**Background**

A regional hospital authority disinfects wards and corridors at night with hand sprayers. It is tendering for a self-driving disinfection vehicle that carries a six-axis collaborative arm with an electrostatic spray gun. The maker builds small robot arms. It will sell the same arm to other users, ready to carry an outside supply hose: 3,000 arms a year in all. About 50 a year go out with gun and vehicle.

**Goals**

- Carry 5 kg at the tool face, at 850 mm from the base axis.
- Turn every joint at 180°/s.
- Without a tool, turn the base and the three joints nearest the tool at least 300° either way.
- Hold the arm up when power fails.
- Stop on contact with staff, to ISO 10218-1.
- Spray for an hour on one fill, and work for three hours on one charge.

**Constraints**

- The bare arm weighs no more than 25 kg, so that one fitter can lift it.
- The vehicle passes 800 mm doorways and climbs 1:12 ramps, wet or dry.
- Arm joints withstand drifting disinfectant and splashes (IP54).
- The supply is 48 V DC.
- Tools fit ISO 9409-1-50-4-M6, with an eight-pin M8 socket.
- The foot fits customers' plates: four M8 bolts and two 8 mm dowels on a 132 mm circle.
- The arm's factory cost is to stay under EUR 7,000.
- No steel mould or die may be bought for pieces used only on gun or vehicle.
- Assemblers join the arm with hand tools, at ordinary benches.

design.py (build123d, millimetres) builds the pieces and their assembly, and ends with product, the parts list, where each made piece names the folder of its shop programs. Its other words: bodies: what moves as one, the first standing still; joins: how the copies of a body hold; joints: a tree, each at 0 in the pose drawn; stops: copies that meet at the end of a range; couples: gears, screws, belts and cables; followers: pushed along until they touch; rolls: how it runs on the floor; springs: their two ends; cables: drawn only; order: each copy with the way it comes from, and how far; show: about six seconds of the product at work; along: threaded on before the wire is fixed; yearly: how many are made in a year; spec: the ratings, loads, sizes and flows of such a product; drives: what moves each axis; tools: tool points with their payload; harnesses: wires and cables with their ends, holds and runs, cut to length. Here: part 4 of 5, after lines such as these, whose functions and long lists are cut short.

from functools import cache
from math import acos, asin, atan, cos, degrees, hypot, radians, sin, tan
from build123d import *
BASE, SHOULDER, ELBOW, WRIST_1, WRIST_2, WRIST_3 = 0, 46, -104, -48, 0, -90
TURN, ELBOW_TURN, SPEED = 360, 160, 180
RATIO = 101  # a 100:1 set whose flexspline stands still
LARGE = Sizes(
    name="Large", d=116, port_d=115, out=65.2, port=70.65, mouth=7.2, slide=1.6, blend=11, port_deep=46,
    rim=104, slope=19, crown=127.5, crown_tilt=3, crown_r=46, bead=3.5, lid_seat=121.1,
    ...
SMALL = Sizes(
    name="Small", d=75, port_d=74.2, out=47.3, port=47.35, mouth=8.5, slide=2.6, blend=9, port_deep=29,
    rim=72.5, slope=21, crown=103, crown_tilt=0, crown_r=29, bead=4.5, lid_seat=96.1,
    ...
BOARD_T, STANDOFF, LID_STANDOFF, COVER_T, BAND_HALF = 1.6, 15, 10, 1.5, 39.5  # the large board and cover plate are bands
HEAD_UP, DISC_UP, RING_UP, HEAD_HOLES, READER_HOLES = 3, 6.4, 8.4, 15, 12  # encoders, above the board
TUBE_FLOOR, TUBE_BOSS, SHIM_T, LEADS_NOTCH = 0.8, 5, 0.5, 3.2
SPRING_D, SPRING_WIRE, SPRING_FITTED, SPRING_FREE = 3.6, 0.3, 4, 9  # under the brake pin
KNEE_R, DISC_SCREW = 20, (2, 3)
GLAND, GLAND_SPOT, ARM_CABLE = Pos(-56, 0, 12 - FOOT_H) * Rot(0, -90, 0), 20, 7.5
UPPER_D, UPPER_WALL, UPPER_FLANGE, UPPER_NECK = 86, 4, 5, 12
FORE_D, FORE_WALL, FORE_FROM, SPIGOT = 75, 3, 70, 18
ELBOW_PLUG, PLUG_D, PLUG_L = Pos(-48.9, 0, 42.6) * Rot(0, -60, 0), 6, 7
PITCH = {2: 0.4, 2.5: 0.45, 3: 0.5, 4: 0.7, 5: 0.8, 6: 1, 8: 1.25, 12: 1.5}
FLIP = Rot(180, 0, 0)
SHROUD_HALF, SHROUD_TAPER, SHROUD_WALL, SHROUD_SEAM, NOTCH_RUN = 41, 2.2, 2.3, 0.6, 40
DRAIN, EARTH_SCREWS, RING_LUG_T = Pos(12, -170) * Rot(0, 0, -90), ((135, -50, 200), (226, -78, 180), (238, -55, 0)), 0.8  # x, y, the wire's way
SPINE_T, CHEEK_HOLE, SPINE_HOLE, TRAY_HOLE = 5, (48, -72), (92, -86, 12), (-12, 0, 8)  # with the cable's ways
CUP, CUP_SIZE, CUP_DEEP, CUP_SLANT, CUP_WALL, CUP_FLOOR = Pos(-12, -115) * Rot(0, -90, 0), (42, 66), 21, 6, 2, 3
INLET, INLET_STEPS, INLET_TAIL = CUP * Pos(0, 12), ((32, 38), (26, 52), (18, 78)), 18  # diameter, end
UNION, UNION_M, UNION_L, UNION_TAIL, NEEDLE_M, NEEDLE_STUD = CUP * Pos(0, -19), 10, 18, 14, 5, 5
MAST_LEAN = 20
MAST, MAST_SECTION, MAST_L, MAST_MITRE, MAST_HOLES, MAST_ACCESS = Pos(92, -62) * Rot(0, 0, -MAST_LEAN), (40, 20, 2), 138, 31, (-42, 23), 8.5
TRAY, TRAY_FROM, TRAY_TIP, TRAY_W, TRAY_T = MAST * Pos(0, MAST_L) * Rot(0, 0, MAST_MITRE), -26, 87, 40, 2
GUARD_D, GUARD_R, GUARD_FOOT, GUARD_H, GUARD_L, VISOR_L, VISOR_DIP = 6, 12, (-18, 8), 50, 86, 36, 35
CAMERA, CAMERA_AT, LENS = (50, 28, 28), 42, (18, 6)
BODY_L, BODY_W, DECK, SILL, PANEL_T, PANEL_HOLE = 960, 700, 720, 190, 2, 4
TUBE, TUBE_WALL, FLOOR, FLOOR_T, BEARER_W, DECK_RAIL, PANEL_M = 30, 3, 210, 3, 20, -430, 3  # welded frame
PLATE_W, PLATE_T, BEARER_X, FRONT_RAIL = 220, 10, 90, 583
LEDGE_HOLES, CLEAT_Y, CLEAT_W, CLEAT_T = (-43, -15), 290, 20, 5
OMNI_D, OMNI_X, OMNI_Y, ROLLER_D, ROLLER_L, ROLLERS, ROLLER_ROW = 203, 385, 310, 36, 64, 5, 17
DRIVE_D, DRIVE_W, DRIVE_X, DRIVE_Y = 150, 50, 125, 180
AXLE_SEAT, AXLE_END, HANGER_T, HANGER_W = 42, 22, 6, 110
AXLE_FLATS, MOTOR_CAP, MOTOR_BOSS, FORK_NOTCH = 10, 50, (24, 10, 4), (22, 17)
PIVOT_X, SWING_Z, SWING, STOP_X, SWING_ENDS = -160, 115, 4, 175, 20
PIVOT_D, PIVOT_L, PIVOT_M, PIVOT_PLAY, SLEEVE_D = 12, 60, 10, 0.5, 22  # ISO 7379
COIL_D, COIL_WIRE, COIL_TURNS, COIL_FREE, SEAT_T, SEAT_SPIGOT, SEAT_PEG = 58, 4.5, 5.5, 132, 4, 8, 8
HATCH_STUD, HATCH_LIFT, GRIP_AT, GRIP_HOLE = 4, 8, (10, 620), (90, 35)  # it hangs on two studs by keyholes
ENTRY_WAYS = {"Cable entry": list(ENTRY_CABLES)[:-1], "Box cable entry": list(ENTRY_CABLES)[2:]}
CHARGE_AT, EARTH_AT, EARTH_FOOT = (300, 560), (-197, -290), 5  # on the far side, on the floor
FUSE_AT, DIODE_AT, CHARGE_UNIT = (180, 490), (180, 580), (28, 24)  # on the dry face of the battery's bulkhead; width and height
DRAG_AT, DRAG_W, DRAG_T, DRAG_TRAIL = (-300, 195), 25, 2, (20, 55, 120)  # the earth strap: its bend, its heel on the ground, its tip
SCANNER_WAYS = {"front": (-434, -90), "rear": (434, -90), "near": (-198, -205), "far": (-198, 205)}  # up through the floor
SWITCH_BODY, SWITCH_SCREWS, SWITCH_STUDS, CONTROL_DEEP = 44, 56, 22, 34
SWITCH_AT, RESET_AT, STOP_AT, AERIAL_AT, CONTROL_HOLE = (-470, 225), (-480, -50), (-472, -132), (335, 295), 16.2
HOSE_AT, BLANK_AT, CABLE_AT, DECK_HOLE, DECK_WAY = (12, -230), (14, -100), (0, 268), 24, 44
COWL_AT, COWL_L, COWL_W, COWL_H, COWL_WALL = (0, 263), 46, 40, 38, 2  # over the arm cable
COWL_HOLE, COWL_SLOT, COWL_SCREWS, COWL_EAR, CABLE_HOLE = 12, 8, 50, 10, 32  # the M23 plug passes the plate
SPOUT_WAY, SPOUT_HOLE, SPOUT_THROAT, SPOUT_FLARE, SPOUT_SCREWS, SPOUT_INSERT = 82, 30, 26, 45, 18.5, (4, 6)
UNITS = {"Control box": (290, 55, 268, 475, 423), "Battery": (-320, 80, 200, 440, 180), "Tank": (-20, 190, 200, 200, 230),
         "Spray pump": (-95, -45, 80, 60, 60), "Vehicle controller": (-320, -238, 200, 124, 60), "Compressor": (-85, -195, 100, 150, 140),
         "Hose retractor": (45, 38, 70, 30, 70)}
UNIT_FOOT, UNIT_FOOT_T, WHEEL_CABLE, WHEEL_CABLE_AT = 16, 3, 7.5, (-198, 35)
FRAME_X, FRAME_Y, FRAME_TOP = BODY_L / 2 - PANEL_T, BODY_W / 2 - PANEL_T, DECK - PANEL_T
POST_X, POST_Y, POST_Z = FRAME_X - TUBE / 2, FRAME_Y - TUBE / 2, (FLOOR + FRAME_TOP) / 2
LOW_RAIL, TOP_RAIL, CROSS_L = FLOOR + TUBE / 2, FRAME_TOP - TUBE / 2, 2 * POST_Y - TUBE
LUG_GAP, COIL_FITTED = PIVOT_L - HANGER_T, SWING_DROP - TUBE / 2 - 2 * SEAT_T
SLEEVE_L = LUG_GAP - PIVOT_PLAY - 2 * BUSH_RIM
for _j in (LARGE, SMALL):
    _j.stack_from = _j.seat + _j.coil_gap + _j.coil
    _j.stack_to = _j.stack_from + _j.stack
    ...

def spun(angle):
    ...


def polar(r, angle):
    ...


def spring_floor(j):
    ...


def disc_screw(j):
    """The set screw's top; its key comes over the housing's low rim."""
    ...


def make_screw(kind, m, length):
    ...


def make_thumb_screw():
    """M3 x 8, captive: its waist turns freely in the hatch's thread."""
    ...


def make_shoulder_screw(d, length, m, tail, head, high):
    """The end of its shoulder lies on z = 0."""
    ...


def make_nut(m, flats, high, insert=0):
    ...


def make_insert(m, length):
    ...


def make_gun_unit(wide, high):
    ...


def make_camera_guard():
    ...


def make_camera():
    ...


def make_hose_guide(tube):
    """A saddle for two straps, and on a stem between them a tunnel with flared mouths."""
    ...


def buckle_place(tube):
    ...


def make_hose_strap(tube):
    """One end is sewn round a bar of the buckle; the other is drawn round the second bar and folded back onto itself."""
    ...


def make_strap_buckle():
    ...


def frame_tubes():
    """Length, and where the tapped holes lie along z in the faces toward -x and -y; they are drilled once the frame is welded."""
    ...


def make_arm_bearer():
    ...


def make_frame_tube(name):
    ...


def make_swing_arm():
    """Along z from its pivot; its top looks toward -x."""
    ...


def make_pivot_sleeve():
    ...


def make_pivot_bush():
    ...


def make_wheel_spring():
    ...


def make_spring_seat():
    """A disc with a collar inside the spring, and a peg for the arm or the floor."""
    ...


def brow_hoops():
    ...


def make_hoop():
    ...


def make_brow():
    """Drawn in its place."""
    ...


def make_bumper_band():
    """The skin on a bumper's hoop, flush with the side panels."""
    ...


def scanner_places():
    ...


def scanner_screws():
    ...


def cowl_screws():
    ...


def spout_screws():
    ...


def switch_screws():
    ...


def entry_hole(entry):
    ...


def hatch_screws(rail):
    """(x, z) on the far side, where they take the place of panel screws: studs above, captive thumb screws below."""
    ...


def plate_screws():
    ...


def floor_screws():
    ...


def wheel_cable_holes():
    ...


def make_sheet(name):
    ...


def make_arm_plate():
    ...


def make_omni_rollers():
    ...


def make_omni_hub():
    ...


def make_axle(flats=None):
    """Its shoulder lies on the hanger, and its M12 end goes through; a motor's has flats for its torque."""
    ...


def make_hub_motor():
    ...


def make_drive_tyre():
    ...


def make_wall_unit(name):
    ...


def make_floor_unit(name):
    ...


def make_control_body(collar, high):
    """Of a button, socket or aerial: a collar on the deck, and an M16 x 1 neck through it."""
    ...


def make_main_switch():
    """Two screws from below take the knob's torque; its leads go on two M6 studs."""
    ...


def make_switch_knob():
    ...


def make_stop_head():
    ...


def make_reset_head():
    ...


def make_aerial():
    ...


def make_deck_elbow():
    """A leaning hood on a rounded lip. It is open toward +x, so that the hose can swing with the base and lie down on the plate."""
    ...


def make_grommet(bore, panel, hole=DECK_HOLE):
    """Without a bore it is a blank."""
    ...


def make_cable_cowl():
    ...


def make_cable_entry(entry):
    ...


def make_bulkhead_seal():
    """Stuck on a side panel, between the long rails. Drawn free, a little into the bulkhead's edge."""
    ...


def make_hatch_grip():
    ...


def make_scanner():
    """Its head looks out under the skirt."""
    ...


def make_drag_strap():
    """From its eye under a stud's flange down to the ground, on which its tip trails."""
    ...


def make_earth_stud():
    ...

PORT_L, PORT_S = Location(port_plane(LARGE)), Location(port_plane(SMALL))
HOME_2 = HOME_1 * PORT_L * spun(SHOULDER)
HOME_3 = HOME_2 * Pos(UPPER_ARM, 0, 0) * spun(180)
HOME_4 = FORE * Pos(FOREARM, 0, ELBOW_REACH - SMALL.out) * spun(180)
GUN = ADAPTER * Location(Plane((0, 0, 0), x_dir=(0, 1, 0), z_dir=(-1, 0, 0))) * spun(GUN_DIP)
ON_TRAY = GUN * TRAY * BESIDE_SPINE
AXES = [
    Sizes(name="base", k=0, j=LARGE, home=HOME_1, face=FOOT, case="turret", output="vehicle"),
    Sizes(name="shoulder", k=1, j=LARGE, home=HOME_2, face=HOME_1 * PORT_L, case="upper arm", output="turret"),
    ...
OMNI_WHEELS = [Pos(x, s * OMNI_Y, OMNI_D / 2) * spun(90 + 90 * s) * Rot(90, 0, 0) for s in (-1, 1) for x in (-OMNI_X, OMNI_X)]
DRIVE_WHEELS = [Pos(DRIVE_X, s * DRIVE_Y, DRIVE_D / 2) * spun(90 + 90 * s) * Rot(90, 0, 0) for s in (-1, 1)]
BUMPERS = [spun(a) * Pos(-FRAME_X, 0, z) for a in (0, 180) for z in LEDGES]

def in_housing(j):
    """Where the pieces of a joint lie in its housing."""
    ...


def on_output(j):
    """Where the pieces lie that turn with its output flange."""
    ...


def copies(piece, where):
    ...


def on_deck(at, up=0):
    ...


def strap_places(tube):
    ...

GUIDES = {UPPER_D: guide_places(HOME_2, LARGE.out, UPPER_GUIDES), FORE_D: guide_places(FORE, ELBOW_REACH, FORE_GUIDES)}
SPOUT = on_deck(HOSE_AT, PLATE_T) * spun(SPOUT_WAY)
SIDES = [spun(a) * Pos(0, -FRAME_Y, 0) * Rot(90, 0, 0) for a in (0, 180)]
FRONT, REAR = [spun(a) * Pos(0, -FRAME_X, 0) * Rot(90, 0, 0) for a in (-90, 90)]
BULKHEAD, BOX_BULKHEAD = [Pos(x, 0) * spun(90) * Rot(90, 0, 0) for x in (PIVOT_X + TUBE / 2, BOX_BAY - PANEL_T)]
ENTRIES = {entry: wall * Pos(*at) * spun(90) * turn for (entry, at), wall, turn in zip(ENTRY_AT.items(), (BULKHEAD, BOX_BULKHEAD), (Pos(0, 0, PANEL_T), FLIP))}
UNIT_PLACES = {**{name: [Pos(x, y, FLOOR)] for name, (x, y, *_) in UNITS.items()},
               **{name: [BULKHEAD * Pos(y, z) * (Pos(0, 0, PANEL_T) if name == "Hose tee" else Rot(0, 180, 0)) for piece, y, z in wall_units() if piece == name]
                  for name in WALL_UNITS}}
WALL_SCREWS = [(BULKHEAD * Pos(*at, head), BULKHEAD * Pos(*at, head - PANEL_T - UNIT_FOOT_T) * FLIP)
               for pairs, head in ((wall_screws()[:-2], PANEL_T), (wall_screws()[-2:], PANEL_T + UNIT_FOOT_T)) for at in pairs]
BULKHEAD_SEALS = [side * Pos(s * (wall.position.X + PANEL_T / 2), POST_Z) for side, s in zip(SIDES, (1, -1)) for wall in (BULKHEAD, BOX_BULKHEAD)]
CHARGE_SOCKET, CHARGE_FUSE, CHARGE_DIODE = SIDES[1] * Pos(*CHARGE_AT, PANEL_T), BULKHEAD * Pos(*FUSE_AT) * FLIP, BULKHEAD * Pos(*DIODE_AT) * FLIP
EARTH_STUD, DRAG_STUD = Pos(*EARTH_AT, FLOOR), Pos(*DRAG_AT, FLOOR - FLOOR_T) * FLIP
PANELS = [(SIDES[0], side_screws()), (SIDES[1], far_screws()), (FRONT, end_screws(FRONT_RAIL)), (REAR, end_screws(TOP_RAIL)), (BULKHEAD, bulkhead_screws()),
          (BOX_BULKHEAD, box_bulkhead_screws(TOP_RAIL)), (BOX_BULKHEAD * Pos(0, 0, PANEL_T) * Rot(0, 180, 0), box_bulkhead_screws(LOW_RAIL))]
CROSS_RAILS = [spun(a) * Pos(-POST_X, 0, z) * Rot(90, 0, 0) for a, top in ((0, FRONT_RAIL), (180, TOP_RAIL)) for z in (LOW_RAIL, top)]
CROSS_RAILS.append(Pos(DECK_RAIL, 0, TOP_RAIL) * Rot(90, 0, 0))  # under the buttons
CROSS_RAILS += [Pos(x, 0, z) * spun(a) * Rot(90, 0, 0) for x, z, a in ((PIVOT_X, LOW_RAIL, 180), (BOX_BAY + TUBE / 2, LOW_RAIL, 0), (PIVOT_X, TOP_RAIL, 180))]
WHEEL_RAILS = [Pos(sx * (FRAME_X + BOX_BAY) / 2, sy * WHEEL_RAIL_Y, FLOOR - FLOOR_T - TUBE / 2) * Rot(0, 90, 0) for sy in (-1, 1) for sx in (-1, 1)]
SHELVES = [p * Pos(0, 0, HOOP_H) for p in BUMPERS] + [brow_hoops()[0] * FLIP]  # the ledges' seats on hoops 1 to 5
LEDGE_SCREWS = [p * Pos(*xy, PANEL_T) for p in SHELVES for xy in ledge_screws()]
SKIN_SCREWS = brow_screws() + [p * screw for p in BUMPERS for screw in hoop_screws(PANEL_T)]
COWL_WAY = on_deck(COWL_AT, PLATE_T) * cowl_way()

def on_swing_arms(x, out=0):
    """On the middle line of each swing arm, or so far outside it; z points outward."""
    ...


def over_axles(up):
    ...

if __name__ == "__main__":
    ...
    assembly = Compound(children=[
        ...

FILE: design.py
        *copies(make_camera_guard(), [ON_TRAY * Rot(0, MAST_MITRE - MAST_LEAN, 0) * Pos(0, s * (TRAY_W + GUARD_D) / 2) for s in (-1, 1)]),  # Camera guard
        ON_TRAY * Pos(*TRAY_HOLE[:2], TRAY_T) * make_grommet(4, TRAY_T, TRAY_HOLE[2]),  # Tray grommet-1
        ON_TRAY * Pos(CAMERA_AT, 0, TRAY_T) * make_camera(),  # Camera-1
        ON_TRAY * Pos(CAMERA_AT, 0, 0) * FLIP * make_screw("ISO7380", 4, 8),  # Camera screw-1
        *copies(make_hose_guide(UPPER_D), GUIDES[UPPER_D]),  # Upper guide
        *copies(make_hose_guide(FORE_D), GUIDES[FORE_D]),  # Forearm guide
        *copies(make_hose_strap(UPPER_D), strap_places(UPPER_D)),  # Upper strap
        *copies(make_hose_strap(FORE_D), strap_places(FORE_D)),  # Forearm strap
        *copies(make_strap_buckle(), [strap * buckle_place(tube) for tube in GUIDES for strap in strap_places(tube)]),  # Strap buckle
        Pos(0, 0, DECK) * make_arm_plate(),  # Arm plate-1
        *copies(make_screw("ISO10642", 6, 20), [on_deck(at, PLATE_T - 0.08) for at in plate_screws()]),  # Plate screw
        SPOUT * make_deck_elbow(),  # Deck elbow-1
        *copies(make_insert(3, SPOUT_INSERT[1]), [Pos(0, 0, DECK + PLATE_T) * p * FLIP for p in spout_screws()]),  # Deck elbow insert
        *copies(make_screw("ISO7380", 3, 16), [Pos(0, 0, DECK) * p * FLIP for p in spout_screws()]),  # Deck elbow screw
        on_deck(COWL_AT, PLATE_T) * make_cable_cowl(),  # Cable cowl-1
        *copies(make_screw("ISO7380", PANEL_M, 8), [on_deck(at, PLATE_T + COWL_WALL) for at in cowl_screws()]),  # Cowl screw
        COWL_WAY * make_grommet(ARM_CABLE, COWL_WALL, COWL_HOLE),  # Cable grommet-1
        on_deck(BLANK_AT, PLATE_T) * make_grommet(0, PLATE_T),  # Blank grommet-1
        *copies(make_frame_tube("Post"), [Pos(0, 0, POST_Z) * turn * Pos(-POST_X, -POST_Y) for turn in (Rot(), Rot(0, 180, 0), FLIP, spun(180))]),  # Post
        *copies(make_frame_tube("Long rail"), [spun(a) * Pos(0, -POST_Y, z) * Rot(0, 90, 0) for a in (0, 180) for z in (LOW_RAIL, TOP_RAIL)]),  # Long rail
        *copies(make_frame_tube("Cross rail"), CROSS_RAILS),  # Cross rail
        *copies(make_frame_tube("Wheel rail"), WHEEL_RAILS),  # Wheel rail
        *copies(make_arm_bearer(), [Pos(s * BEARER_X, 0, TOP_RAIL) * Rot(90, 0, 0) * spun(-90) for s in (-1, 1)]),  # Arm bearer
        *copies(make_hoop(), BUMPERS + brow_hoops()),  # Hoop
        *copies(make_bumper_band(), BUMPERS),  # Bumper band
        *copies(make_sheet("Ledge cleat"), [p * Pos(0, s * CLEAT_Y, -CLEAT_T) for p in SHELVES for s in (-1, 1)]),  # Ledge cleat
        *copies(make_sheet("Ledge"), SHELVES),  # Ledge
        *copies(make_screw("ISO7380", PANEL_M, 6), LEDGE_SCREWS),  # Ledge screw
        *copies(make_scanner(), scanner_places()),  # Laser scanner
        *copies(make_screw("ISO7380", PANEL_M, 6), scanner_screws()),  # Scanner screw
        *copies(make_grommet(4, FLOOR_T, TRAY_HOLE[2]), [Pos(*at, FLOOR) for at in SCANNER_WAYS.values()]),  # Scanner grommet
        Pos(0, 0, FLOOR - FLOOR_T) * make_sheet("Floor"),  # Floor-1
        *copies(make_sheet("Wheel hanger"), [w * Pos(0, -OMNI_D / 2, -AXLE_SEAT - HANGER_T) for w in OMNI_WHEELS]),  # Wheel hanger
        *copies(make_sheet("Drive hanger"), [w * Pos(0, -DRIVE_D / 2, -AXLE_SEAT - HANGER_T) for w in DRIVE_WHEELS]),  # Drive hanger
        *copies(make_swing_arm(), [Pos(p.position) * Rot(0, 90, 0) for p in on_swing_arms(PIVOT_X)]),  # Swing arm
        *copies(make_pivot_sleeve(), on_swing_arms(PIVOT_X)),  # Pivot sleeve
        *copies(make_pivot_bush(), [p * turn * Pos(0, 0, SLEEVE_L / 2) for p in on_swing_arms(PIVOT_X) for turn in (Rot(), FLIP)]),  # Pivot bush
        *copies(make_sheet("Outer pivot lug"), on_swing_arms(PIVOT_X, LUG_GAP / 2)),  # Outer pivot lug
        *copies(make_sheet("Inner pivot lug"), on_swing_arms(PIVOT_X, -LUG_GAP / 2 - HANGER_T)),  # Inner pivot lug
        *copies(make_shoulder_screw(PIVOT_D, PIVOT_L, PIVOT_M, 16, 18, 9), on_swing_arms(PIVOT_X, -LUG_GAP / 2)),  # Pivot screw
        *copies(make_nut(PIVOT_M, 16, 8.4), [p * FLIP for p in on_swing_arms(PIVOT_X, -LUG_GAP / 2 - HANGER_T)]),  # Pivot nut
        *copies(make_sheet("Stop lug"), on_swing_arms(STOP_X, -TUBE / 2 - HANGER_T - 1.5)),  # Stop lug
        *copies(make_screw("ISO4762", 8, 40), [p * FLIP for p in on_swing_arms(STOP_X, -TUBE / 2)]),  # Stop screw
        *copies(make_nut(8, 13, 6.8, 2.4), on_swing_arms(STOP_X, TUBE / 2)),  # Stop nut
        *copies(make_wheel_spring(), over_axles(SEAT_T)),  # Wheel spring
        *copies(make_spring_seat(), over_axles(0) + [p * FLIP for p in over_axles(COIL_FITTED + 2 * SEAT_T)]),  # Spring seat
        BULKHEAD * make_sheet("Bulkhead"),  # Bulkhead-1
        BOX_BULKHEAD * make_sheet("Box bulkhead"),  # Box bulkhead-1
        *copies(make_bulkhead_seal(), BULKHEAD_SEALS),  # Bulkhead seal
        ENTRIES["Cable entry"] * make_cable_entry("Cable entry"),  # Cable entry-1
        ENTRIES["Box cable entry"] * make_cable_entry("Box cable entry"),  # Box cable entry-1
        CHARGE_FUSE * make_gun_unit(*CHARGE_UNIT),  # Charging fuse-1
        CHARGE_DIODE * make_gun_unit(*CHARGE_UNIT),  # Charging diode-1
        *copies(make_wall_unit("Fuse block"), UNIT_PLACES["Fuse block"]),  # Fuse block
        *copies(make_wall_unit("Converter"), UNIT_PLACES["Converter"]),  # Converter
        *copies(make_wall_unit("Safety relay"), UNIT_PLACES["Safety relay"]),  # Safety relay
        *copies(make_wall_unit("Pump relay"), UNIT_PLACES["Pump relay"]),  # Pump relay
        *copies(make_wall_unit("Wheel drive"), UNIT_PLACES["Wheel drive"]),  # Wheel drive
        *copies(make_wall_unit("Hose tee"), UNIT_PLACES["Hose tee"]),  # Hose tee
        *copies(make_screw("ISO7380", 4, 12), [head for head, _ in WALL_SCREWS]),  # Bulkhead screw
        *copies(make_nut(4, 7, 3.2, 1.8), [nut for _, nut in WALL_SCREWS]),  # Bulkhead nut
        *copies(make_earth_stud(), [EARTH_STUD, DRAG_STUD]),  # Earth stud
        *copies(make_nut(5, 8, 4.7, 1.5), [EARTH_STUD * Pos(0, 0, EARTH_FOOT + RING_LUG_T), DRAG_STUD * Pos(0, 0, EARTH_FOOT + DRAG_T)]),  # Earth nut
        DRAG_STUD * Pos(0, 0, EARTH_FOOT) * FLIP * make_drag_strap(),  # Drag strap-1
        Pos(0, 0, FRAME_TOP) * make_sheet("Deck"),  # Deck-1
        SIDES[0] * make_sheet("Side panel"),  # Side panel-1
        SIDES[1] * make_sheet("Far panel"),  # Far panel-1
        SIDES[1] * Pos(0, 0, PANEL_T) * make_sheet("Hatch"),  # Hatch-1
        *copies(make_thumb_screw(), [SIDES[1] * Pos(*at, 2 * PANEL_T) for at in hatch_screws(LOW_RAIL)]),  # Hatch screw
        *copies(make_shoulder_screw(HATCH_STUD, 6, PANEL_M, 7, 7, 3), [SIDES[1] * Pos(*at) for at in hatch_screws(TOP_RAIL)]),  # Hatch stud
        SIDES[1] * Pos(*GRIP_AT, 2 * PANEL_T) * make_hatch_grip(),  # Hatch grip-1
        CHARGE_SOCKET * make_control_body(26, 12),  # Charging socket-1
        FRONT * make_sheet("Front panel"),  # Front panel-1
        REAR * make_sheet("Rear panel"),  # Rear panel-1
        Pos() * make_brow(),  # Brow-1
        *copies(make_screw("ISO7380", PANEL_M, 6), [panel * Pos(*at, PANEL_T) for panel, screws in PANELS for at in screws] + SKIN_SCREWS),  # Panel screw
        *copies(make_axle(), OMNI_WHEELS),  # Omni axle
        *copies(make_omni_hub(), OMNI_WHEELS),  # Omni hub
        *copies(make_omni_rollers(), OMNI_WHEELS),  # Omni rollers
        *copies(make_axle(AXLE_FLATS), DRIVE_WHEELS),  # Hub motor axle
        *copies(make_hub_motor(), DRIVE_WHEELS),  # Hub motor
        *copies(make_drive_tyre(), DRIVE_WHEELS),  # Drive tyre
        *copies(make_nut(12, 18, 10.8, 3.6), [w * Pos(0, 0, -AXLE_SEAT - HANGER_T) * FLIP for w in OMNI_WHEELS + DRIVE_WHEELS]),  # Axle nut
        *copies(make_grommet(WHEEL_CABLE, FLOOR_T), [Pos(*at, FLOOR) for at in wheel_cable_holes()]),  # Floor grommet
        Pos(*UNITS["Control box"][:2], FLOOR) * make_floor_unit("Control box"),  # Control box-1
        Pos(*UNITS["Battery"][:2], FLOOR) * make_floor_unit("Battery"),  # Battery-1
        Pos(*UNITS["Tank"][:2], FLOOR) * make_floor_unit("Tank"),  # Tank-1
        Pos(*UNITS["Spray pump"][:2], FLOOR) * make_floor_unit("Spray pump"),  # Spray pump-1
        Pos(*UNITS["Vehicle controller"][:2], FLOOR) * make_floor_unit("Vehicle controller"),  # Vehicle controller-1
        Pos(*UNITS["Compressor"][:2], FLOOR) * make_floor_unit("Compressor"),  # Compressor-1
        Pos(*UNITS["Hose retractor"][:2], FLOOR) * make_floor_unit("Hose retractor"),  # Hose retractor-1
        *copies(make_screw("ISO7380", 5, 14), [Pos(*at, FLOOR - FLOOR_T) * FLIP for at in floor_screws()]),  # Floor screw
        *copies(make_nut(5, 8, 4.7, 1.5), [Pos(*at, FLOOR + UNIT_FOOT_T) for at in floor_screws()]),  # Floor nut
        on_deck(SWITCH_AT) * make_main_switch(),  # Main switch-1
        *copies(make_screw("ISO7380", 4, 8), [on_deck(at, -PANEL_T) * FLIP for at in switch_screws()]),  # Switch screw
        on_deck(SWITCH_AT, 18) * make_switch_knob(),  # Main switch knob-1
        on_deck(STOP_AT) * make_control_body(24, 5),  # Stop button-1
        on_deck(STOP_AT, 5) * make_stop_head(),  # Stop button head-1
        on_deck(RESET_AT) * make_control_body(22, 2),  # Reset button-1
        on_deck(RESET_AT, 2) * make_reset_head(),  # Reset button head-1
        on_deck(AERIAL_AT) * make_aerial(),  # Aerial-1
        *copies(make_nut(16, 19, 4), [on_deck(at, -PANEL_T) * FLIP for at in (STOP_AT, RESET_AT, AERIAL_AT)] + [GUN * INLET * Pos(0, 0, -CUP_FLOOR) * FLIP, SIDES[1] * Pos(*CHARGE_AT) * FLIP]),  # Control nut
    ])


# ---------------------------------------------------------------- the product
def at(place, x=0, y=0, z=0):
    return [round(v, 3) for v in (place * Pos(x, y, z)).position]


def way(place, x=0, y=0, z=1):
    return [round(v, 6) for v in (place * Pos(x, y, z)).position - place.position]


def some(piece, last, first=1):
    return [f"{piece}-{n}" for n in range(first, last + 1)]


SHARED = ("brake spring", "solenoid", "disc screw", "head socket", "head spacer", "head screw", "reader shim", "reader screw",
          "board standoff", "lid standoff", "lid screw")  # by both sizes


@cache
def count_in(j, piece):
    return len({**in_housing(j), **on_output(j)}[piece])


def of(a, *pieces):
    """The copies of these pieces in the joint a."""
    names = []
    for piece in pieces:
        before = sum(count_in(b.j, piece) for b in AXES[:a.k] if piece in SHARED or b.j is a.j)
        names += some(piece.capitalize() if piece in SHARED else f"{a.j.name} {piece}", before + count_in(a.j, piece), before + 1)
    return names


def one(a, piece):
    return of(a, piece)[0]


def made(material, finish, *names, **more):
    return {name: {"folder": name.lower().replace(" ", "_"), "material": material, "finish": finish, **more} for name in names}


def bought(name, material, finish, grams, **more):
    return {"bought": name, "material": material, "finish": finish, "grams": grams, **more}


def thread(male, m, start, end, xy=(0, 0), pitch=None):
    return {"male": male, "d": m, "pitch": pitch or PITCH[m], "from": [*xy, start], "to": [*xy, end]}


def standoff(length):
    return bought(f"male-female hexagon standoff M3 x {length} + 6, 5.5 across flats, brass", "brass", "nickel", round(0.22 * length, 1),
                  threads=[thread(True, 3, 0, -6), thread(False, 3, length, length - 7)])


ALUMINIUM, SHEET, STEEL, STAINLESS = "aluminium 6061-T6", "aluminium 5052-H32", "mild steel S235", "stainless steel A4"
GREY, BLUE, WHITE = "#8b8e94 paint", "#a4cdea plastic", "#f4f6fa paint"


def joint_pieces(j):
    n, large = j.name, j is LARGE
    gear = f"strain wave reducer, hat unit {j.gear}, 100 to 1, with crossed roller bearing, {157 if large else 28} N m peak"
    motor = f"frameless torque motor {j.stator} x {j.stack}, bore {j.rotor_bore}, {j.torque} N m at {j.amps} A, 48 V, 3100 rpm"
    grams = dict(zip(("outer", "inner", "spline", "hat", "cam", "stator", "coils", "rotor"),
                     (480, 400, 180, 130, 200, 189, 183, 134) if large else (140, 110, 42, 42, 42, 40, 43, 33)))
    return {
        **made("aluminium A380", GREY, f"{n} housing"), **made("PC-ABS", BLUE, f"{n} lid"),
        **made("foam", "black rubber", f"{n} gasket"),  # closed-cell EPDM, self-adhesive
        **made("rubber NBR", "black rubber", f"{n} flat ring"),  # 50 Shore
        **made("PTFE", "#dfe1e4 plastic", f"{n} slide ring", flexible=True),
        **made(ALUMINIUM, "aluminium", f"{n} output flange", f"{n} wire tube"),
        **made("steel C45", "steel", f"{n} end plate", f"{n} motor shaft", f"{n} rotor hub", f"{n} brake pin"),
        **made("spring steel", "steel", f"{n} brake star"),  # C75S at 50 HRC, which yields at 1500 MPa
        **made("acetal (POM)", "black plastic", f"{n} wire bush"), **made("FR4", "green", f"{n} drive board"),
        **made(SHEET, "aluminium", f"{n} cover plate"),
        f"{n} gear outer ring": bought(gear, "bearing steel", "grey steel", grams["outer"]),
        f"{n} gear inner ring": bought(gear, "bearing steel", "bright steel", grams["inner"],
                                       threads=[thread(False, j.m, j.race, j.race + 2.5 * j.m, polar(j.spline_pcd / 2, a)) for a in j.spline_clock]),
        f"{n} gear seal": bought(gear, "rubber NBR", "black rubber", 2),
        f"{n} circular spline": bought(gear, "ductile iron", "grey steel", grams["spline"]),
        f"{n} flexspline": bought(gear, "alloy steel", "bright steel", grams["hat"]),
        f"{n} wave generator": bought(gear, "bearing steel", "bright steel", grams["cam"]),
        f"{n} stator": bought(motor, "laminated silicon steel", "steel", grams["stator"]),
        f"{n} windings": bought(motor, "copper, potted", "copper", grams["coils"]),
        f"{n} rotor": bought(motor, "steel ring with neodymium magnets", "nickel", grams["rotor"]),
        f"{n} bearing inner ring": {"bought": f"BEARING {j.bearing}-2RS"}, f"{n} bearing outer ring": {"bought": f"BEARING {j.bearing}-2RS"},
        f"{n} shaft seal": bought(f"radial shaft seal G {j.lip_seat} x {j.bearing_d} x {j.lip_w}", "rubber NBR", "black rubber", 3 if large else 1.2),
        f"{n} wave washer": bought(f"wave spring washer {j.star_bore} x {j.wave_d} x {j.wave_t}, {j.wave_free} free, {j.wave_force} N at {j.wave}",
                                   "spring steel", "bright steel", 1.7 if large else 0.5, flexible=True),
        f"{n} brake shim": bought(f"hardened shim washer {j.star_bore} x {j.wave_d} x {SHIM_T}", "spring steel", "bright steel", 1.7 if large else 0.9),
        f"{n} bearing spring": bought("disc spring for ball bearings {} x {} x {}, {} high".format(*j.preload), "spring steel", "blackened spring steel",
                                      2.8 if large else 0.9, flexible=True),
        f"{n} circlip": bought(f"shaft circlip DIN 471 {j.star_bore} x {j.clip_t}, groove {j.clip_groove} x {j.clip_t + 0.1:g}", "spring steel",
                               "blackened spring steel", 3.2 if large else 1.1, flexible=True),
        f"{n} board grommet": bought(f"slit rubber grommet for a {BOARD_T} mm panel, {j.trunk} mm bundle", "rubber", "black rubber", 0.3 if large else 0.2, flexible=True),
        f"{n} plunger": bought(BRAKE_SOLENOID, "nickel-plated steel", "steel", 2),
        f"{n} encoder disc": bought(f"optical encoder disc {j.disc} with hub, 1000 lines", "aluminium", "chrome", 8 if large else 3,
                                    threads=[{**thread(False, DISC_SCREW[0], 0, 0), "from": at(disc_screw(j), z=0.5), "to": at(disc_screw(j), z=-DISC_SCREW[1])}]),
        f"{n} read head": bought(f"optical encoder read head for the {j.disc} disc of 1000 lines, two channels and index, 3.3 V, plug-in pins", "PBT", "#5a4a46 plastic", 4),
        f"{n} ring reader": bought(f"absolute magnetic encoder reader for the {j.ring} ring, 18 bit, 3.3 V, with lead", "PBT", "black plastic", 2,
                                   threads=[thread(False, 2, 0, -3, (0, s * READER_HOLES / 2)) for s in (-1, 1)]),
        f"{n} magnet ring": bought(f"absolute magnetic encoder ring {j.ring}", "steel", "dark grey plastic", 14 if large else 4),
        f"{n} coupling screw": bought(f"hexagon screw M{j.m} x {j.coupling_length} with captive washer, ISO 10644", "stainless steel", "stainless steel",
                                      2 if large else 0.9, threads=[thread(True, j.m, 0, j.washer_t - j.coupling_length)]),
        f"{n} gear screw": {"bought": f"ISO4762 M{j.m}x{j.gear_length}"}, f"{n} flange screw": {"bought": f"ISO4762 M{j.m}x{j.spline_length}"},
        f"{n} alignment screw": {"bought": f"ISO10642 M3x{j.lock_length}", "material": STAINLESS},
    }


BRAKE_SOLENOID = "push solenoid 12 V, 3 W, frame 20 x 12 x 11, stroke 3, board mounting"
OMNI, HUB_MOTOR = "double-row omni wheel 203 with ball-bearing stub axle, 50 kg", "hub servo motor 150, 48 V, 150 W, 6 N m, with Hall sensors, brake and antistatic tyre"
MAIN_SWITCH, STOP, RESET = "battery isolator switch 48 V 50 A", "latching mushroom stop switch, M16 neck, 24 V 1 A, 2 NC", "push button 16 mm, 24 V, 1 NO"
AXLE_THREAD, NECK_THREAD = [thread(True, 12, -AXLE_SEAT - 3, -AXLE_SEAT - AXLE_END, pitch=1.75)], [thread(True, 16, 0, -10, pitch=1)]
CINCH_STRAP, NEEDLE_VALVE = "hook-and-loop cinch strap 12 x 400, non-slip back, with steel buckle", "in-line needle valve with lock nut, M5 stud and 4 mm push-in end"
# What the safety board permits with gun and hose on, in degrees from the pose as drawn: the arm stays off the deck, the gun off the arm,
# and the hose is not kinked where two wrists turn far at once.
JOINT_LIMITS = {"shoulder": (-120, 45), "wrist 1": (-135, 20), "wrist 2": (-120, 180), "wrist 3": (-90, 90)}
# About the upright the hub motors hold 29 N m and wet tyres 37. A brake stop of the base from this speed slews the vehicle by 0.7 degrees at most.
BASE_TORQUE, BASE_SPEED = 25, 60
SAFETY_SETTINGS = ", ".join([f"{name} {low}..{high} deg" for name, (low, high) in JOINT_LIMITS.items()]
                            + [f"base {BASE_TORQUE} N m and {BASE_SPEED} deg/s", "a boundary plane over the deck"])
PIECES = {
    **joint_pieces(LARGE), **joint_pieces(SMALL),
    **made("spring steel", "steel", "Brake spring"), **made("stainless steel 304", "stainless steel", "Reader shim"),
    **made(ALUMINIUM, "aluminium", "Foot", "Tube flange", "Upper tube", "Forearm tube", "Forearm end ring", "Tool flange", "Gun spine"),
    **made(ALUMINIUM, "#d9dce2 paint", "Arm plate"), **made("aluminium A356", GREY, "Elbow"), **made("FR4", "green", "Tool board"),
    **made(ALUMINIUM, "black anodised aluminium", "Gun adapter", "Gun lug"), **made("aluminium 6063-T6", WHITE, "Mast"),
    **made("ABS", "#f4f6fa plastic", "Right shroud", "Left shroud", "Long shroud post", "Short shroud post"),
    **made("acetal (POM)", "#f4f6fa plastic", "Upper guide", "Forearm guide"),
    **made("resin", "#f4f6fa plastic", "Cable cowl"), **made("resin", "black plastic", "Inlet cup", "Deck elbow"),
    **made(SHEET, WHITE, "Camera tray", "Camera guard", "Deck", "Side panel", "Far panel", "Hatch", "Front panel", "Rear panel", "Brow", "Bumper band",
           "Bulkhead", "Box bulkhead"),
    **made(STEEL, WHITE, *frame_tubes(), "Arm bearer", "Hoop", "Ledge", "Ledge cleat", "Floor", "Wheel hanger", "Drive hanger",
           "Swing arm", "Pivot sleeve", "Outer pivot lug", "Inner pivot lug", "Stop lug"),
    **made("spring steel", "black paint", "Wheel spring"), **made("acetal (POM)", "black plastic", "Spring seat"),
    **dict.fromkeys(("Upper strap", "Forearm strap"), bought(CINCH_STRAP, "fabric", "black fabric", 6)),
    "Strap buckle": bought(CINCH_STRAP, "stainless steel", "bright steel", 0.8),
    "Pivot bush": bought("flanged sintered bush 12 x 18 x 12, flange 24 x 3", "sintered bronze", "bronze", 15),
    "Pivot screw": bought("shoulder screw 12 x 60, M10, ISO 7379, 12.9", "alloy steel", "blackened steel", 78, threads=[thread(True, PIVOT_M, 0, -16, pitch=1.5)]),
    "Hatch stud": bought("shoulder screw 4 x 6, M3", "stainless steel", "stainless steel", 1.8, threads=[thread(True, PANEL_M, 0, -7)]),
    "Hatch grip": bought("snap-in recessed grip for a 90 x 35 hole, 2 mm panel", "ABS", "white plastic", 9, flexible=True),
    **{entry: bought("slit rubber grommet plate for {} cables, {} x {} hole, 2 mm panel".format(len(ways), *entry_hole(entry)), "rubber", "black rubber",
                     7 * len(ways), flexible=True) for entry, ways in ENTRY_WAYS.items()},
    "Bulkhead seal": bought("self-adhesive closed-cell EPDM sponge strip 15 x 32", "foam", "black rubber", 28, flexible=True),
    "Charging fuse": bought("covered fuse holder with tabs 6.3, and blade fuse 15 A 80 V", "PA6", "black plastic", 25),
    "Charging diode": bought("blocking diode module 25 A 200 V, insulated base, tabs 6.3", "epoxy", "black plastic", 30),
    "Drag strap": bought("antistatic drag strap 25 x 2, conductive rubber on copper braid, with M5 eyelet", "rubber", "black rubber", 30, flexible=True),
    "Cable clip": bought("P-clip for a 4 mm cable, M4", "PA6", "black plastic", 0.5),
    "Earth stud": bought("weld-on earth stud M5 x 10 with contact flange", "stainless steel", "stainless steel", 7, threads=[thread(True, 5, EARTH_FOOT, EARTH_FOOT + 10)]),
    "Charging socket": bought("sealed charging socket with cap and tabs 4.8, M16 neck, 60 V 16 A", "PA6", "black plastic", 25, threads=NECK_THREAD),
    "Laser scanner": bought("lidar sensor, 180 degrees, 12 m, sealed, Ethernet with PoE, 2 W, with lead", "PC", "black plastic", 110),
    "Board standoff": standoff(STANDOFF), "Lid standoff": standoff(LID_STANDOFF),
    "Solenoid": bought(BRAKE_SOLENOID, "zinc steel", "zinc steel", 10),
    "Head socket": bought("socket strip, 5 ways, 2.54 pitch, 4.5 high, tinned solder tails", "PBT with brass contacts", "black plastic", 0.4),
    "Tool grommet": bought(f"slit rubber bush for an 8 mm bore, {SMALL.trunk} mm bundle", "rubber", "black rubber", 0.3, flexible=True),
    "Head spacer": bought("solder-on threaded spacer M2.5 x 3", "brass", "tin", 0.3, threads=[thread(False, 2.5, HEAD_UP, 0)]),
    "Cable gland": bought("EMC cable gland M12 x 1.5 for 5 to 8 mm", "brass", "nickel", 14, threads=[thread(True, 12, 0, -8)]),
    "Elbow plug": bought("screw plug M6 with sealing coat", "stainless steel", "blackened steel", 1.7, threads=[thread(True, PLUG_D, 0, -PLUG_L)]),
    "Tool socket": bought("M8 panel socket, 8 pins, 30 V 1.5 A, with leads", "brass", "nickel", 5, threads=[thread(True, 8, 0, -6, pitch=1)]),
    "Nozzle": bought("air-assisted electrostatic spray nozzle with charging ring, 120 ml/min", "acetal", "white plastic", 60),
    "Hose inlet": bought("bulkhead quick coupling for 12 mm tube-in-tube hose, 4 mm branch, M16 neck", "acetal", "black plastic", 65, threads=NECK_THREAD),
    "Liquid union": bought("bulkhead union M10 x 1, M5 port to 4 mm push-in", "stainless steel", "bright steel", 16,
                           threads=[thread(True, UNION_M, 0, -UNION_TAIL, pitch=1), thread(False, NEEDLE_M, UNION_L - NEEDLE_STUD - 2, UNION_L)]),
    "Union nut": bought("panel nut M10 x 1", "stainless steel", "bright steel", 1.5, threads=[thread(False, UNION_M, 0, 3, pitch=1)]),
    "Needle valve": bought(NEEDLE_VALVE, "stainless steel", "black plastic", 12, threads=[thread(True, NEEDLE_M, 0, -NEEDLE_STUD)]),
    "Needle knob": bought(NEEDLE_VALVE, "stainless steel", "bright steel", 7),
    "Spray valve": bought("solenoid valve 2/2, 24 V 4 W, 6 bar", "PPS", "black plastic", 70),
    "Charger": bought("potted high-voltage module, 24 V to 1.2 kV, 1 W", "epoxy", "dark grey plastic", 35),
    "Camera": bought("wireless camera 24 V 3 W", "aluminium", "#9a98a8 paint", 90, threads=[thread(False, 4, 0, 8)]),
    "Cable grommet": bought("slit rubber grommet for a 12 mm hole, 2 mm panel, 7.5 mm cable", "rubber", "light grey rubber", 1, flexible=True),
    "Blank grommet": bought("blind rubber grommet for a 24 mm hole, 10 mm panel", "rubber", "black rubber", 7, flexible=True),
    "Floor grommet": bought("rubber grommet for a 24 mm hole, 3 mm panel, 7.5 mm cable", "rubber", "black rubber", 3, flexible=True),
    **{f"{name} grommet": bought(f"rubber grommet for an 8 mm hole, {panel} mm panel, 4 mm cable", "rubber", "white rubber", 0.5, flexible=True)
       for name, panel in (("Tray", TRAY_T), ("Cheek", SHROUD_WALL), ("Scanner", FLOOR_T))},
    "Omni axle": bought(OMNI, "steel", "steel", 170, threads=AXLE_THREAD), "Omni hub": bought(OMNI, "aluminium", "#d5d6d4 paint", 1000),
    "Omni rollers": bought(OMNI, "polyurethane", "#33363a plastic", 600),
    "Hub motor axle": bought(HUB_MOTOR, "steel", "blackened steel", 170, threads=AXLE_THREAD),
    "Hub motor": bought(HUB_MOTOR, "aluminium, steel and copper", "aluminium", 2100), "Drive tyre": bought(HUB_MOTOR, "polyurethane", "#8e2230 plastic", 350),
    "Control box": bought(f"arm control box 475 x 423 x 268, 48 V DC, 600 W, bus terminated, with two-channel safety board set to {SAFETY_SETTINGS}",
                          "steel", "grey paint", 15000),
    "Battery": bought("LiFePO4 battery 48 V 40 Ah with protection board, thermistor, 30 A fuse, shrouded power socket and charging socket", "ABS", "black plastic", 19000),
    "Tank": bought("disinfectant tank 8.5 l with slanted neck, vented cap and drain cock", "HDPE", "white plastic", 800),
    "Spray pump": bought("diaphragm liquid pump with relief valve, 48 V 20 W, 0.3 l/min at 3 bar, with lead", "PP", "dark grey plastic", 450),
    "Compressor": bought("oil-free piston compressor with relief valve, 48 V 130 W, 40 l/min at 2 bar, with lead", "aluminium", "dark grey paint", 3200),
    "Hose tee": bought("tube-in-tube push-in tee, 12 mm run, 8 mm branch, 4 mm inner tube, with mounting ears", "acetal", "black plastic", 45),
    "Hose retractor": bought("spring cord reel, 8 N, 1 m, with flange", "ABS", "black plastic", 140),
    "Vehicle controller": bought("fanless in-vehicle PC, 24 V 35 W, four M12 PoE ports, LAN, CAN, digital I/O and Wi-Fi", "aluminium", "black paint", 1200),
    "Fuse block": bought("fused Powerpole distribution block, 58 V 40 A, five blade fuses, M5 earth stud", "PA6", "black plastic", 210),
    "Converter": bought("DC-DC converter 48 V to 24 V, 60 W, with pluggable terminals", "aluminium", "aluminium", 190),
    "Safety relay": bought("two-channel emergency stop relay, 24 V, monitored reset, four safe outputs", "PA6", "yellow plastic", 160),
    "Pump relay": bought("two-channel solid state relay module, 60 V 5 A, 24 V inputs", "PA6", "grey plastic", 60),
    "Wheel drive": bought("brushless servo drive, 48 V, 5 A, 12 A peak, CANopen, safe torque off, brake output", "aluminium", "black paint", 220),
    "Main switch": bought(MAIN_SWITCH, "PA6", "black plastic", 160, threads=[thread(False, 4, 0, 8, (0, s * SWITCH_SCREWS / 2)) for s in (-1, 1)]),
    "Main switch knob": bought(MAIN_SWITCH, "PA6", "#f0482c plastic", 25),
    "Stop button": bought(STOP, "PA6", "black plastic", 10, threads=NECK_THREAD), "Stop button head": bought(STOP, "PA6", "#ee5560 plastic", 6),
    "Reset button": bought(RESET, "PA6", "white plastic", 8, threads=NECK_THREAD), "Reset button head": bought(RESET, "PA6", "#f4504a plastic", 4),
    "Aerial": bought("whip aerial 2.4 GHz, 300 long", "glass fibre", "white plastic", 45, threads=NECK_THREAD),
    "Hatch screw": bought("captive knurled thumb screw M3 x 8 with waisted shank", "stainless steel", "stainless steel", 2.5, threads=[thread(True, PANEL_M, -2 * PANEL_T, -8)]),
    "Control nut": bought("panel nut M16 x 1", "brass", "nickel", 4, threads=[thread(False, 16, 0, 4, pitch=1)]),

    **{name: {"bought": standard} for name, standard in {
        "Disc screw": "ISO4026 M{}x{}".format(*DISC_SCREW), "Head screw": "ISO4762 M2.5x12", "Reader screw": "ISO4762 M2x5", "Foot dowel": "ISO2338 8x16",
        "Tool board screw": "ISO7380 M3x6", "Tool dowel": "ISO2338 6x12", "Shroud insert": "INSERT M4x6", "Deck elbow insert": "INSERT M3x6",
        "Axle nut": "ISO7040 M12", "Floor screw": "ISO7380 M5x14", "Floor nut": "ISO7040 M5", "Earth nut": "ISO7040 M5", "Bulkhead nut": "ISO10511 M4",
        "Pivot nut": "ISO4032 M10", "Stop screw": "ISO4762 M8x40", "Stop nut": "ISO7040 M8", "Switch screw": "ISO7380 M4x8"}.items()},
    **{name: {"bought": standard, "material": STAINLESS} for name, standard in {  # class 80; the spray reaches them
        "Lid screw": "ISO7380 M3x10", "Foot bolt": "ISO4762 M8x25", "Tube screw": "ISO4762 M4x12", "Forearm screw": "ISO10642 M3x8",
        "Adapter screw": "ISO4762 M6x12", "Lug screw": "ISO4762 M4x16", "Gun screw": "ISO4762 M4x8", "Shroud screw": "ISO4762 M4x16",
        "Mast screw": "ISO7380 M4x8", "Camera screw": "ISO7380 M4x8", "Plate screw": "ISO10642 M6x20", "Panel screw": "ISO7380 M3x6",
        "Ledge screw": "ISO7380 M3x6", "Earth screw": "ISO4762 M4x6", "Clip screw": "ISO4762 M4x6", "Cowl screw": "ISO7380 M3x8",
        "Scanner screw": "ISO7380 M3x6", "Bulkhead screw": "ISO7380 M4x12", "Cup screw": "ISO4762 M4x10", "Deck elbow screw": "ISO7380 M3x16"}.items()},
}

# ---- bodies; the vehicle takes all copies that are not listed
END_RING_SCREWS = some("Small coupling screw", 32, 25)
BODIES = {
    "vehicle": [], "turret": [],
    "upper arm": some("Tube flange", 2) + ["Upper tube-1"] + some("Tube screw", 20) + some("Large alignment screw", 5, 4),
    "forearm": ["Elbow-1", "Elbow plug-1", "Forearm tube-1", "Forearm end ring-1", *some("Forearm screw", 2), "Small slide ring-4", "Small flat ring-4",
                "Small alignment screw-4"] + END_RING_SCREWS,
    "wrist": [], "hand": [],
    "tool": [f"{name}-1" for name in ("Tool flange", "Tool grommet", "Tool board", "Tool socket", "Gun adapter", "Tool dowel", "Gun lug", "Gun spine", "Nozzle",
                                      "Inlet cup", "Hose inlet", "Liquid union", "Union nut", "Needle valve", "Needle knob",
                                      "Spray valve", "Charger", "Right shroud", "Left shroud", "Mast", "Camera tray",
                                      "Tray grommet", "Camera", "Camera screw", "Cable clip", "Clip screw", "Cheek grommet")]
    + some("Tool board screw", 2) + some("Adapter screw", 4) + some("Lug screw", 7) + some("Gun screw", 6) + some("Shroud insert", 4)
    + some("Shroud screw", 4) + some("Mast screw", 2) + some("Earth screw", 3) + some("Camera guard", 2) + some("Cup screw", 2)
    + some("Long shroud post", 4) + some("Short shroud post", 4) + ["Control nut-4"],
}
BODIES["upper arm"] += some("Upper guide", 2) + some("Upper strap", 4) + some("Strap buckle", 4)
BODIES["forearm"] += some("Forearm guide", 2) + some("Forearm strap", 4) + some("Strap buckle", 8, 5)
LINKS = list(BODIES)
SPINNING = ("motor shaft", "rotor hub", "rotor", "wave generator", "bearing inner ring", "wave washer", "brake shim", "circlip", "encoder disc", "disc screw")
BRAKING = ("brake pin", "plunger", "brake star")
# These are the bare arm's ranges, which its inner wires follow; the safety board narrows them to JOINT_LIMITS
JOINS, JOINTS, COUPLES, FOLLOWERS, DRIVES, STOPS, SPRINGS = [], [], [], [], [], [], []
for a in AXES:
    j, (rotor, brake, pin, star) = a.j, (f"{a.name} {part}" for part in ("rotor", "brake", "pin", "star"))
    front, rear = of(a, "bearing outer ring")
    BODIES[a.case] += of(a, *[p for p in in_housing(j) if p not in SPINNING + BRAKING + ("bearing outer ring", "magnet ring")]) + [rear]
    BODIES[a.output] += of(a, *on_output(j), "magnet ring") + [front]
    BODIES.update({rotor: of(a, *SPINNING), brake: of(a, "plunger"), pin: of(a, "brake pin"), star: of(a, "brake star")})
    JOINS += [[copy, one(a, "motor shaft"), "press"] for copy in of(a, "wave generator", "bearing inner ring", "rotor hub")]
    JOINS += [[rear, one(a, "end plate"), "glue"],  # the rear bearing locates the shaft; the front one floats
              [*of(a, "stator", "housing"), "glue"], [*of(a, "rotor", "rotor hub"), "glue"], [*of(a, "wire tube", "output flange"), "press"],
              [*of(a, "magnet ring", "wire tube"), "glue"],  # its run-out is mapped against the motor encoder when the joint is zeroed
              [*of(a, "gasket", "lid"), "glue"], [*of(a, "shaft seal", "end plate"), "press"], [*of(a, "board grommet", "drive board"), "snap"],
              [*of(a, "flat ring", "slide ring"), "press"]]  # the stretched band holds the slit ring shut
    JOINS += [[copy, one(a, "drive board"), "solder"] for copy in of(a, "solenoid", "head spacer", "head socket")]
    axis = {"at": at(a.home), "axis": way(a.home)}
    JOINTS += [
        {"name": a.name, "type": "hinge", "on": LINKS[a.k], "moves": LINKS[a.k + 1], **axis,
         "range": [-ELBOW_TURN - ELBOW, ELBOW_TURN - ELBOW] if a.name == "elbow" else [-TURN, TURN]},
        {"name": rotor, "type": "hinge", "on": a.case, "moves": rotor, **axis},
        {"name": star, "type": "hinge", "on": rotor, "moves": star, **axis, "holds_by": [one(a, "wave washer"), one(a, "brake star")]},  # slips under overload
        *[{"name": name, "type": "slide", "on": a.case, "moves": name, "at": at(a.home, *polar(r, j.brake_at), z), "axis": way(a.home), "range": [0, j.stroke]}
          for name, r, z in ((brake, j.solenoid_r, j.parts + 10), (pin, j.pin_r, j.sleeve - 5))]]
    FOLLOWERS.append({"joint": pin, "between": of(a, "brake pin", "plunger"), "toward": 1})
    COUPLES.append({"follows": rotor, "drive": a.name, "ratio": RATIO if a.case == LINKS[a.k] else -RATIO, "unit": True,
                    "between": of(a, "wave generator", "circular spline" if a.case == LINKS[a.k] else "flexspline")})
    DRIVES += [{"joint": a.name, "by": of(a, "stator", "rotor"), "rated": j.rated, "peak": j.peak, "speed": SPEED, "brake": True},
               {"joint": brake, "by": of(a, "solenoid", "plunger"), "rated": 2, "peak": 4, "speed": 100}]
    STOPS += [{"joint": brake, "at": end, "between": of(a, "plunger", "solenoid")} for end in (0, j.stroke)]
    SPRINGS.append({"copy": one(a, "brake spring"), "from": [a.case, at(a.home, *polar(j.pin_r, j.brake_at), spring_floor(j))],
                    "to": [pin, at(a.home, *polar(j.pin_r, j.brake_at), spring_floor(j) + SPRING_FITTED)]})

WHEELS = [(f"omni wheel {n}", w, f"Omni hub-{n}", f"Omni rollers-{n}") for n, w in enumerate(OMNI_WHEELS, 1)]
WHEELS += [(f"drive wheel {n}", w, f"Hub motor-{n}", f"Drive tyre-{n}") for n, w in enumerate(DRIVE_WHEELS, 1)]
for n, (pivot, coil) in enumerate(zip(on_swing_arms(PIVOT_X), over_axles(SEAT_T)), 1):
    arm, bushes = f"swing arm {n}", some("Pivot bush", 2 * n, 2 * n - 1)
    BODIES[arm] = bushes + [f"{name}-{n}" for name in ("Swing arm", "Pivot sleeve", "Drive hanger", "Hub motor axle", "Stop screw", "Stop nut", "Spring seat")]
    BODIES[arm].append(f"Axle nut-{len(OMNI_WHEELS) + n}")
    JOINS += [[f"{name}-{n}", f"Swing arm-{n}", "weld"] for name in ("Pivot sleeve", "Drive hanger")] + [[bush, f"Pivot sleeve-{n}", "press"] for bush in bushes]
    JOINTS.append({"name": arm, "type": "hinge", "on": "vehicle", "moves": arm, "at": at(pivot), "axis": [0, 1, 0], "range": [-SWING, SWING]})
    STOPS += [{"joint": arm, "at": end, "between": [f"Stop screw-{n}", f"Stop lug-{n}"]} for end in (-SWING, SWING)]
    SPRINGS.append({"copy": f"Wheel spring-{n}", "from": ["vehicle", at(coil, z=COIL_FITTED)], "to": [arm, at(coil)]})
for name, place, hub, tyre in WHEELS:
    BODIES[name] = [hub, tyre]
    JOINTS.append({"name": name, "type": "hinge", "on": "vehicle" if "omni" in name else name.replace("drive wheel", "swing arm"), "moves": name,
                   "at": at(place), "axis": [0, 1, 0]})
DRIVES += [{"joint": f"drive wheel {n}", "by": [f"Hub motor axle-{n}", f"Hub motor-{n}"], "rated": 6, "peak": 16, "speed": 760, "brake": True} for n in (1, 2)]

# MIG welds in the steel frame, TIG welds in aluminium; the forearm is bonded with epoxy
FRONT_POSTS, REAR_POSTS = (1, 3), (2, 4)
JOINS += [[member, f"Post-{n}", "weld"] for members, posts in (
    (some("Long rail", 2), (1, 2)), (some("Long rail", 4, 3), (3, 4)),
    (some("Cross rail", 2) + some("Hoop", 2) + some("Hoop", 6, 5), FRONT_POSTS), (some("Cross rail", 4, 3) + some("Hoop", 4, 3), REAR_POSTS))
    for member in members for n in posts]
JOINS += [[bearer, f"Long rail-{n}", "weld"] for bearer in some("Arm bearer", 2) + ["Cross rail-5", "Cross rail-8"] for n in (2, 4)]
KERBS, LUGS = some("Cross rail", 7, 6), some("Outer pivot lug", 2) + some("Inner pivot lug", 2) + some("Stop lug", 2)
JOINS += [[kerb, f"Long rail-{n}", "weld"] for kerb in KERBS for n in (1, 3)]
JOINS += [[copy, "Floor-1", "weld"] for copy in ["Long rail-1", "Long rail-3", "Cross rail-1", "Cross rail-3"] + KERBS + LUGS
          + some("Earth stud", 2) + some("Wheel rail", 4) + some("Wheel hanger", 4)]
JOINS += [[f"Wheel hanger-{n}", f"Wheel rail-{n}", "weld"] for n in range(1, 5)]
JOINS += [[cleat, f"Hoop-{n}", "weld"] for n in range(1, 6) for cleat in some("Ledge cleat", 2 * n, 2 * n - 1)]
JOINS += [["Deck-1", rail, "glue"] for rail in ("Long rail-2", "Long rail-4", "Cross rail-4", "Cross rail-5", "Cross rail-8")]  # on MS polymer, which also seals
JOINS += [[f"Bulkhead seal-{n}", "Side panel-1" if n < 3 else "Far panel-1", "glue"] for n in range(1, 5)]
JOINS += [[flange, "Upper tube-1", "weld"] for flange in some("Tube flange", 2)]
JOINS += [["Camera tray-1", "Mast-1", "weld"], *[[guard, "Camera tray-1", "weld"] for guard in some("Camera guard", 2)], ["Forearm tube-1", "Elbow-1", "glue"],
          ["Forearm end ring-1", "Forearm tube-1", "glue"], ["Tool dowel-1", "Gun adapter-1", "press"]]
JOINS += [[dowel, "Arm plate-1", "press"] for dowel in some("Foot dowel", 2)]  # m6 in H7, and shut in at both ends
RIGHT_POSTS, LEFT_POSTS = [some("Long shroud post", last, last - 1) + some("Short shroud post", last, last - 1) for last in (2, 4)]
JOINS += [[post, shroud, "glue"] for posts, shroud in ((RIGHT_POSTS, "Right shroud-1"), (LEFT_POSTS, "Left shroud-1")) for post in posts]  # solvent cement
# the inserts are knurled, and melted in
JOINS += [[insert, post, "press"] for insert, post in zip(some("Shroud insert", 4), LEFT_POSTS)]
JOINS += [[insert, "Deck elbow-1", "glue"] for insert in some("Deck elbow insert", 2)]
JOINS += [[copy, f"{seat}-1", "snap"] for copy, seat in (("Cable grommet-1", "Cable cowl"), ("Blank grommet-1", "Arm plate"), ("Cable entry-1", "Bulkhead"),
                                                         ("Hatch grip-1", "Hatch"), ("Box cable entry-1", "Box bulkhead"))]
JOINS += [[copy, "Floor-1", "snap"] for copy in some("Floor grommet", 2) + some("Scanner grommet", 4)]
JOINS += [["Tray grommet-1", "Camera tray-1", "snap"], ["Cheek grommet-1", "Right shroud-1", "snap"]]
JOINS += [["Tool grommet-1", "Small wire tube-3", "press"], ["Small flat ring-4", "Small slide ring-4", "press"]]
JOINS += [[f"{tube} strap-{n}", held, "tie"] for tube in ("Upper", "Forearm") for n in range(1, 5) for held in (f"{tube} tube-1", f"{tube} guide-{(n + 1) // 2}")]


# ---- order of assembly; all screws in metal but the hatch's get medium threadlocker, and lid screws a sealing patch under the head
def put(names, direction=None, travel=40):
    step = {"put": [names] if isinstance(names, str) else names}
    return {**step, "from": direction, "travel": travel} if direction else step


def group(name, *steps):
    return {"group": name, "steps": list(steps)}


def joint_module(a):
    """A joint is built and tested on the bench, all but its lid. The wave generator enters the flexspline at its toothed end."""
    up, down, far = way(a.home), way(a.home, z=-1), a.j.crown + 10
    (inner_1, inner_2), (outer_1, outer_2) = of(a, "bearing inner ring"), of(a, "bearing outer ring")
    name = lambda part: f"{a.name} {part}"
    return group(
        name("joint"), put(of(a, "housing")), put(of(a, "stator", "windings"), down, far),
        group(name("shaft"), put(of(a, "motor shaft")), put(of(a, "wave generator"), down), put([inner_1, outer_1], down)),
        group(name("plate"), put(of(a, "end plate")), put([inner_2, outer_2], down), put(of(a, "shaft seal"), down)),
        group(name("magnets"), put(of(a, "rotor hub")), put(of(a, "rotor"), down)),
        group(name("gear"), put(of(a, "gear outer ring", "gear inner ring", "gear seal", "circular spline", "flexspline")),
              put("@" + name("shaft"), down, far), put("@" + name("plate"), up, far), put("@" + name("magnets"), up, far)),
        put("@" + name("gear"), down, far), put(of(a, "gear screw"), down, 70),
        group(name("output"), put(of(a, "output flange")), put(of(a, "wire tube"), up), put(of(a, "bearing spring"), up, far)),
        put("@" + name("output"), down, far),
        put(of(a, "flange screw"), down),
        *[put(copy, up, 80) for copy in of(a, "brake spring", "brake pin", "brake star", "wave washer", "brake shim", "circlip")],
        group(name("board"), put(of(a, "drive board")), put(of(a, "head spacer", "head socket"), up), put(of(a, "solenoid", "plunger"), up)),
        put("@" + name("board"), up, 60), put(of(a, "board standoff"), up, 60),
        put(of(a, "encoder disc", "read head"), up, 60),  # together, the disc in the fork: the hub goes onto the shaft, the pins into their socket
        put(of(a, "disc screw"), way(a.home * disc_screw(a.j)), 50),
        put(of(a, "head screw"), up), put(of(a, "magnet ring"), up), put(of(a, "wire bush"), up),
        # the shim is chosen by the depth from the standoffs' tops to the magnet ring
        group(name("cover"), put(of(a, "cover plate")), put(of(a, "reader shim"), down), put(of(a, "ring reader"), down), put(of(a, "reader screw"), up)),
        put("@" + name("cover"), up), put(of(a, "lid standoff"), up))


def twisted_on(name, face, j, sign):
    """Keyhole coupling: pushed over the preset screws and twisted home. sign: 1 if the keyholes come, -1 if the screws do."""
    return {**put(name, way(face, z=sign), 30), "turn": {"at": at(face), "axis": way(face), "angle": sign * j.twist}}


def sealed(face, lock, slide_ring, flat_ring):
    """After the coupling screws are tightened through the gap with a flat spanner."""
    return [put(lock, way(face, 1, 0, 0), 25), {"put": [slide_ring], "in_place": "opened"}, {"put": [flat_ring], "in_place": "opened"}]


def coupled(a, name, sign):
    return [twisted_on(name, a.face, a.j, sign), *sealed(a.face, *of(a, "alignment screw", "slide ring", "flat ring"))]


def tube_screws(port, first, along):
    return [{"put": [f"Tube screw-{n}"], "path": [way(port, z=20), way(port, *polar(12, angle), 0), way(port, z=along), way(port, *polar(40, angle), 0)]}
            for n, angle in enumerate(LARGE.clock, first)]


def panel_screws(n):
    before = sum(len(screws) for _, screws in PANELS[:n])
    return put(some("Panel screw", before + len(PANELS[n][1]), before + 1), way(PANELS[n][0]), 15)


def panel_on(n, name, direction, travel):
    return [put(name, direction, travel), panel_screws(n)]


def suspension(n):
    """The arm is jacked up against its spring until both screws go in."""
    out, inward = way(DRIVE_WHEELS[n - 1]), way(DRIVE_WHEELS[n - 1], z=-1)
    return [group(f"sprung arm {n}", put(f"Swing arm-{n}"), put(f"Pivot sleeve-{n}", out, 60), put(f"Drive hanger-{n}", out),
                  put(f"Pivot bush-{2 * n - 1}", out), put(f"Pivot bush-{2 * n}", inward),
                  *[put(copy, ABOVE) for copy in (f"Spring seat-{n}", f"Wheel spring-{n}", f"Spring seat-{n + 2}")]),
            put(f"@sprung arm {n}", BELOW, 150), put(f"Pivot screw-{n}", out, 90), put(f"Pivot nut-{n}", inward, 20),
            put(f"Stop screw-{n}", inward, 60), put(f"Stop nut-{n}", out, 20)]


def hoop_on(n):
    return [group(f"hoop {n}", put(f"Hoop-{n}"), put(some("Ledge cleat", 2 * n, 2 * n - 1), way(SHELVES[n - 1]))), put(f"@hoop {n}", way(SHELVES[n - 1], -1, 0, 0), 70)]


def ledge_on(n):
    return [put(f"Ledge-{n}", way(SHELVES[n - 1], -1, 0, 0), 80), put(some("Ledge screw", 4 * n, 4 * n - 3), way(SHELVES[n - 1]), 15)]


def with_screws(module, screws, face):
    return {**module, "steps": module["steps"] + [put(screws, way(face), 20)]}


def strapped(name, tube, buckles):
    """A guide is laid on the tube; its two straps are threaded under the tunnel, and drawn tight through their buckles."""
    return [step for n, guide in enumerate(GUIDES[tube], 1) for step in (
        put(f"{name} guide-{n}", way(guide, 1, 0, 0)),
        *[{"put": [f"{name} strap-{k}", f"Strap buckle-{buckles + k}"], "in_place": "opened"} for k in (2 * n - 1, 2 * n)])]


def gripped(a):
    """The trunk's plug has come in by the window, over the board. Its wires are laid into the open notch, and the slit grommet goes round them."""
    return put(of(a, "board grommet"), way(a.home), 40)


ABOVE, BELOW = [0, 0, 1], [0, 0, -1]
A1, A2, A3, A4, A5, A6 = AXES
SHOULDER_PORT, ELBOW_SIDE, WRIST_PORT = HOME_2 * PORT_L, HOME_3 * PORT_L, HOME_4 * PORT_S
RIGHT, LEFT, BACK = way(GUN), way(GUN, z=-1), way(GUN * CUP)
FIRST_BROW_SCREW = 1 + sum(len(screws) for _, screws in PANELS)
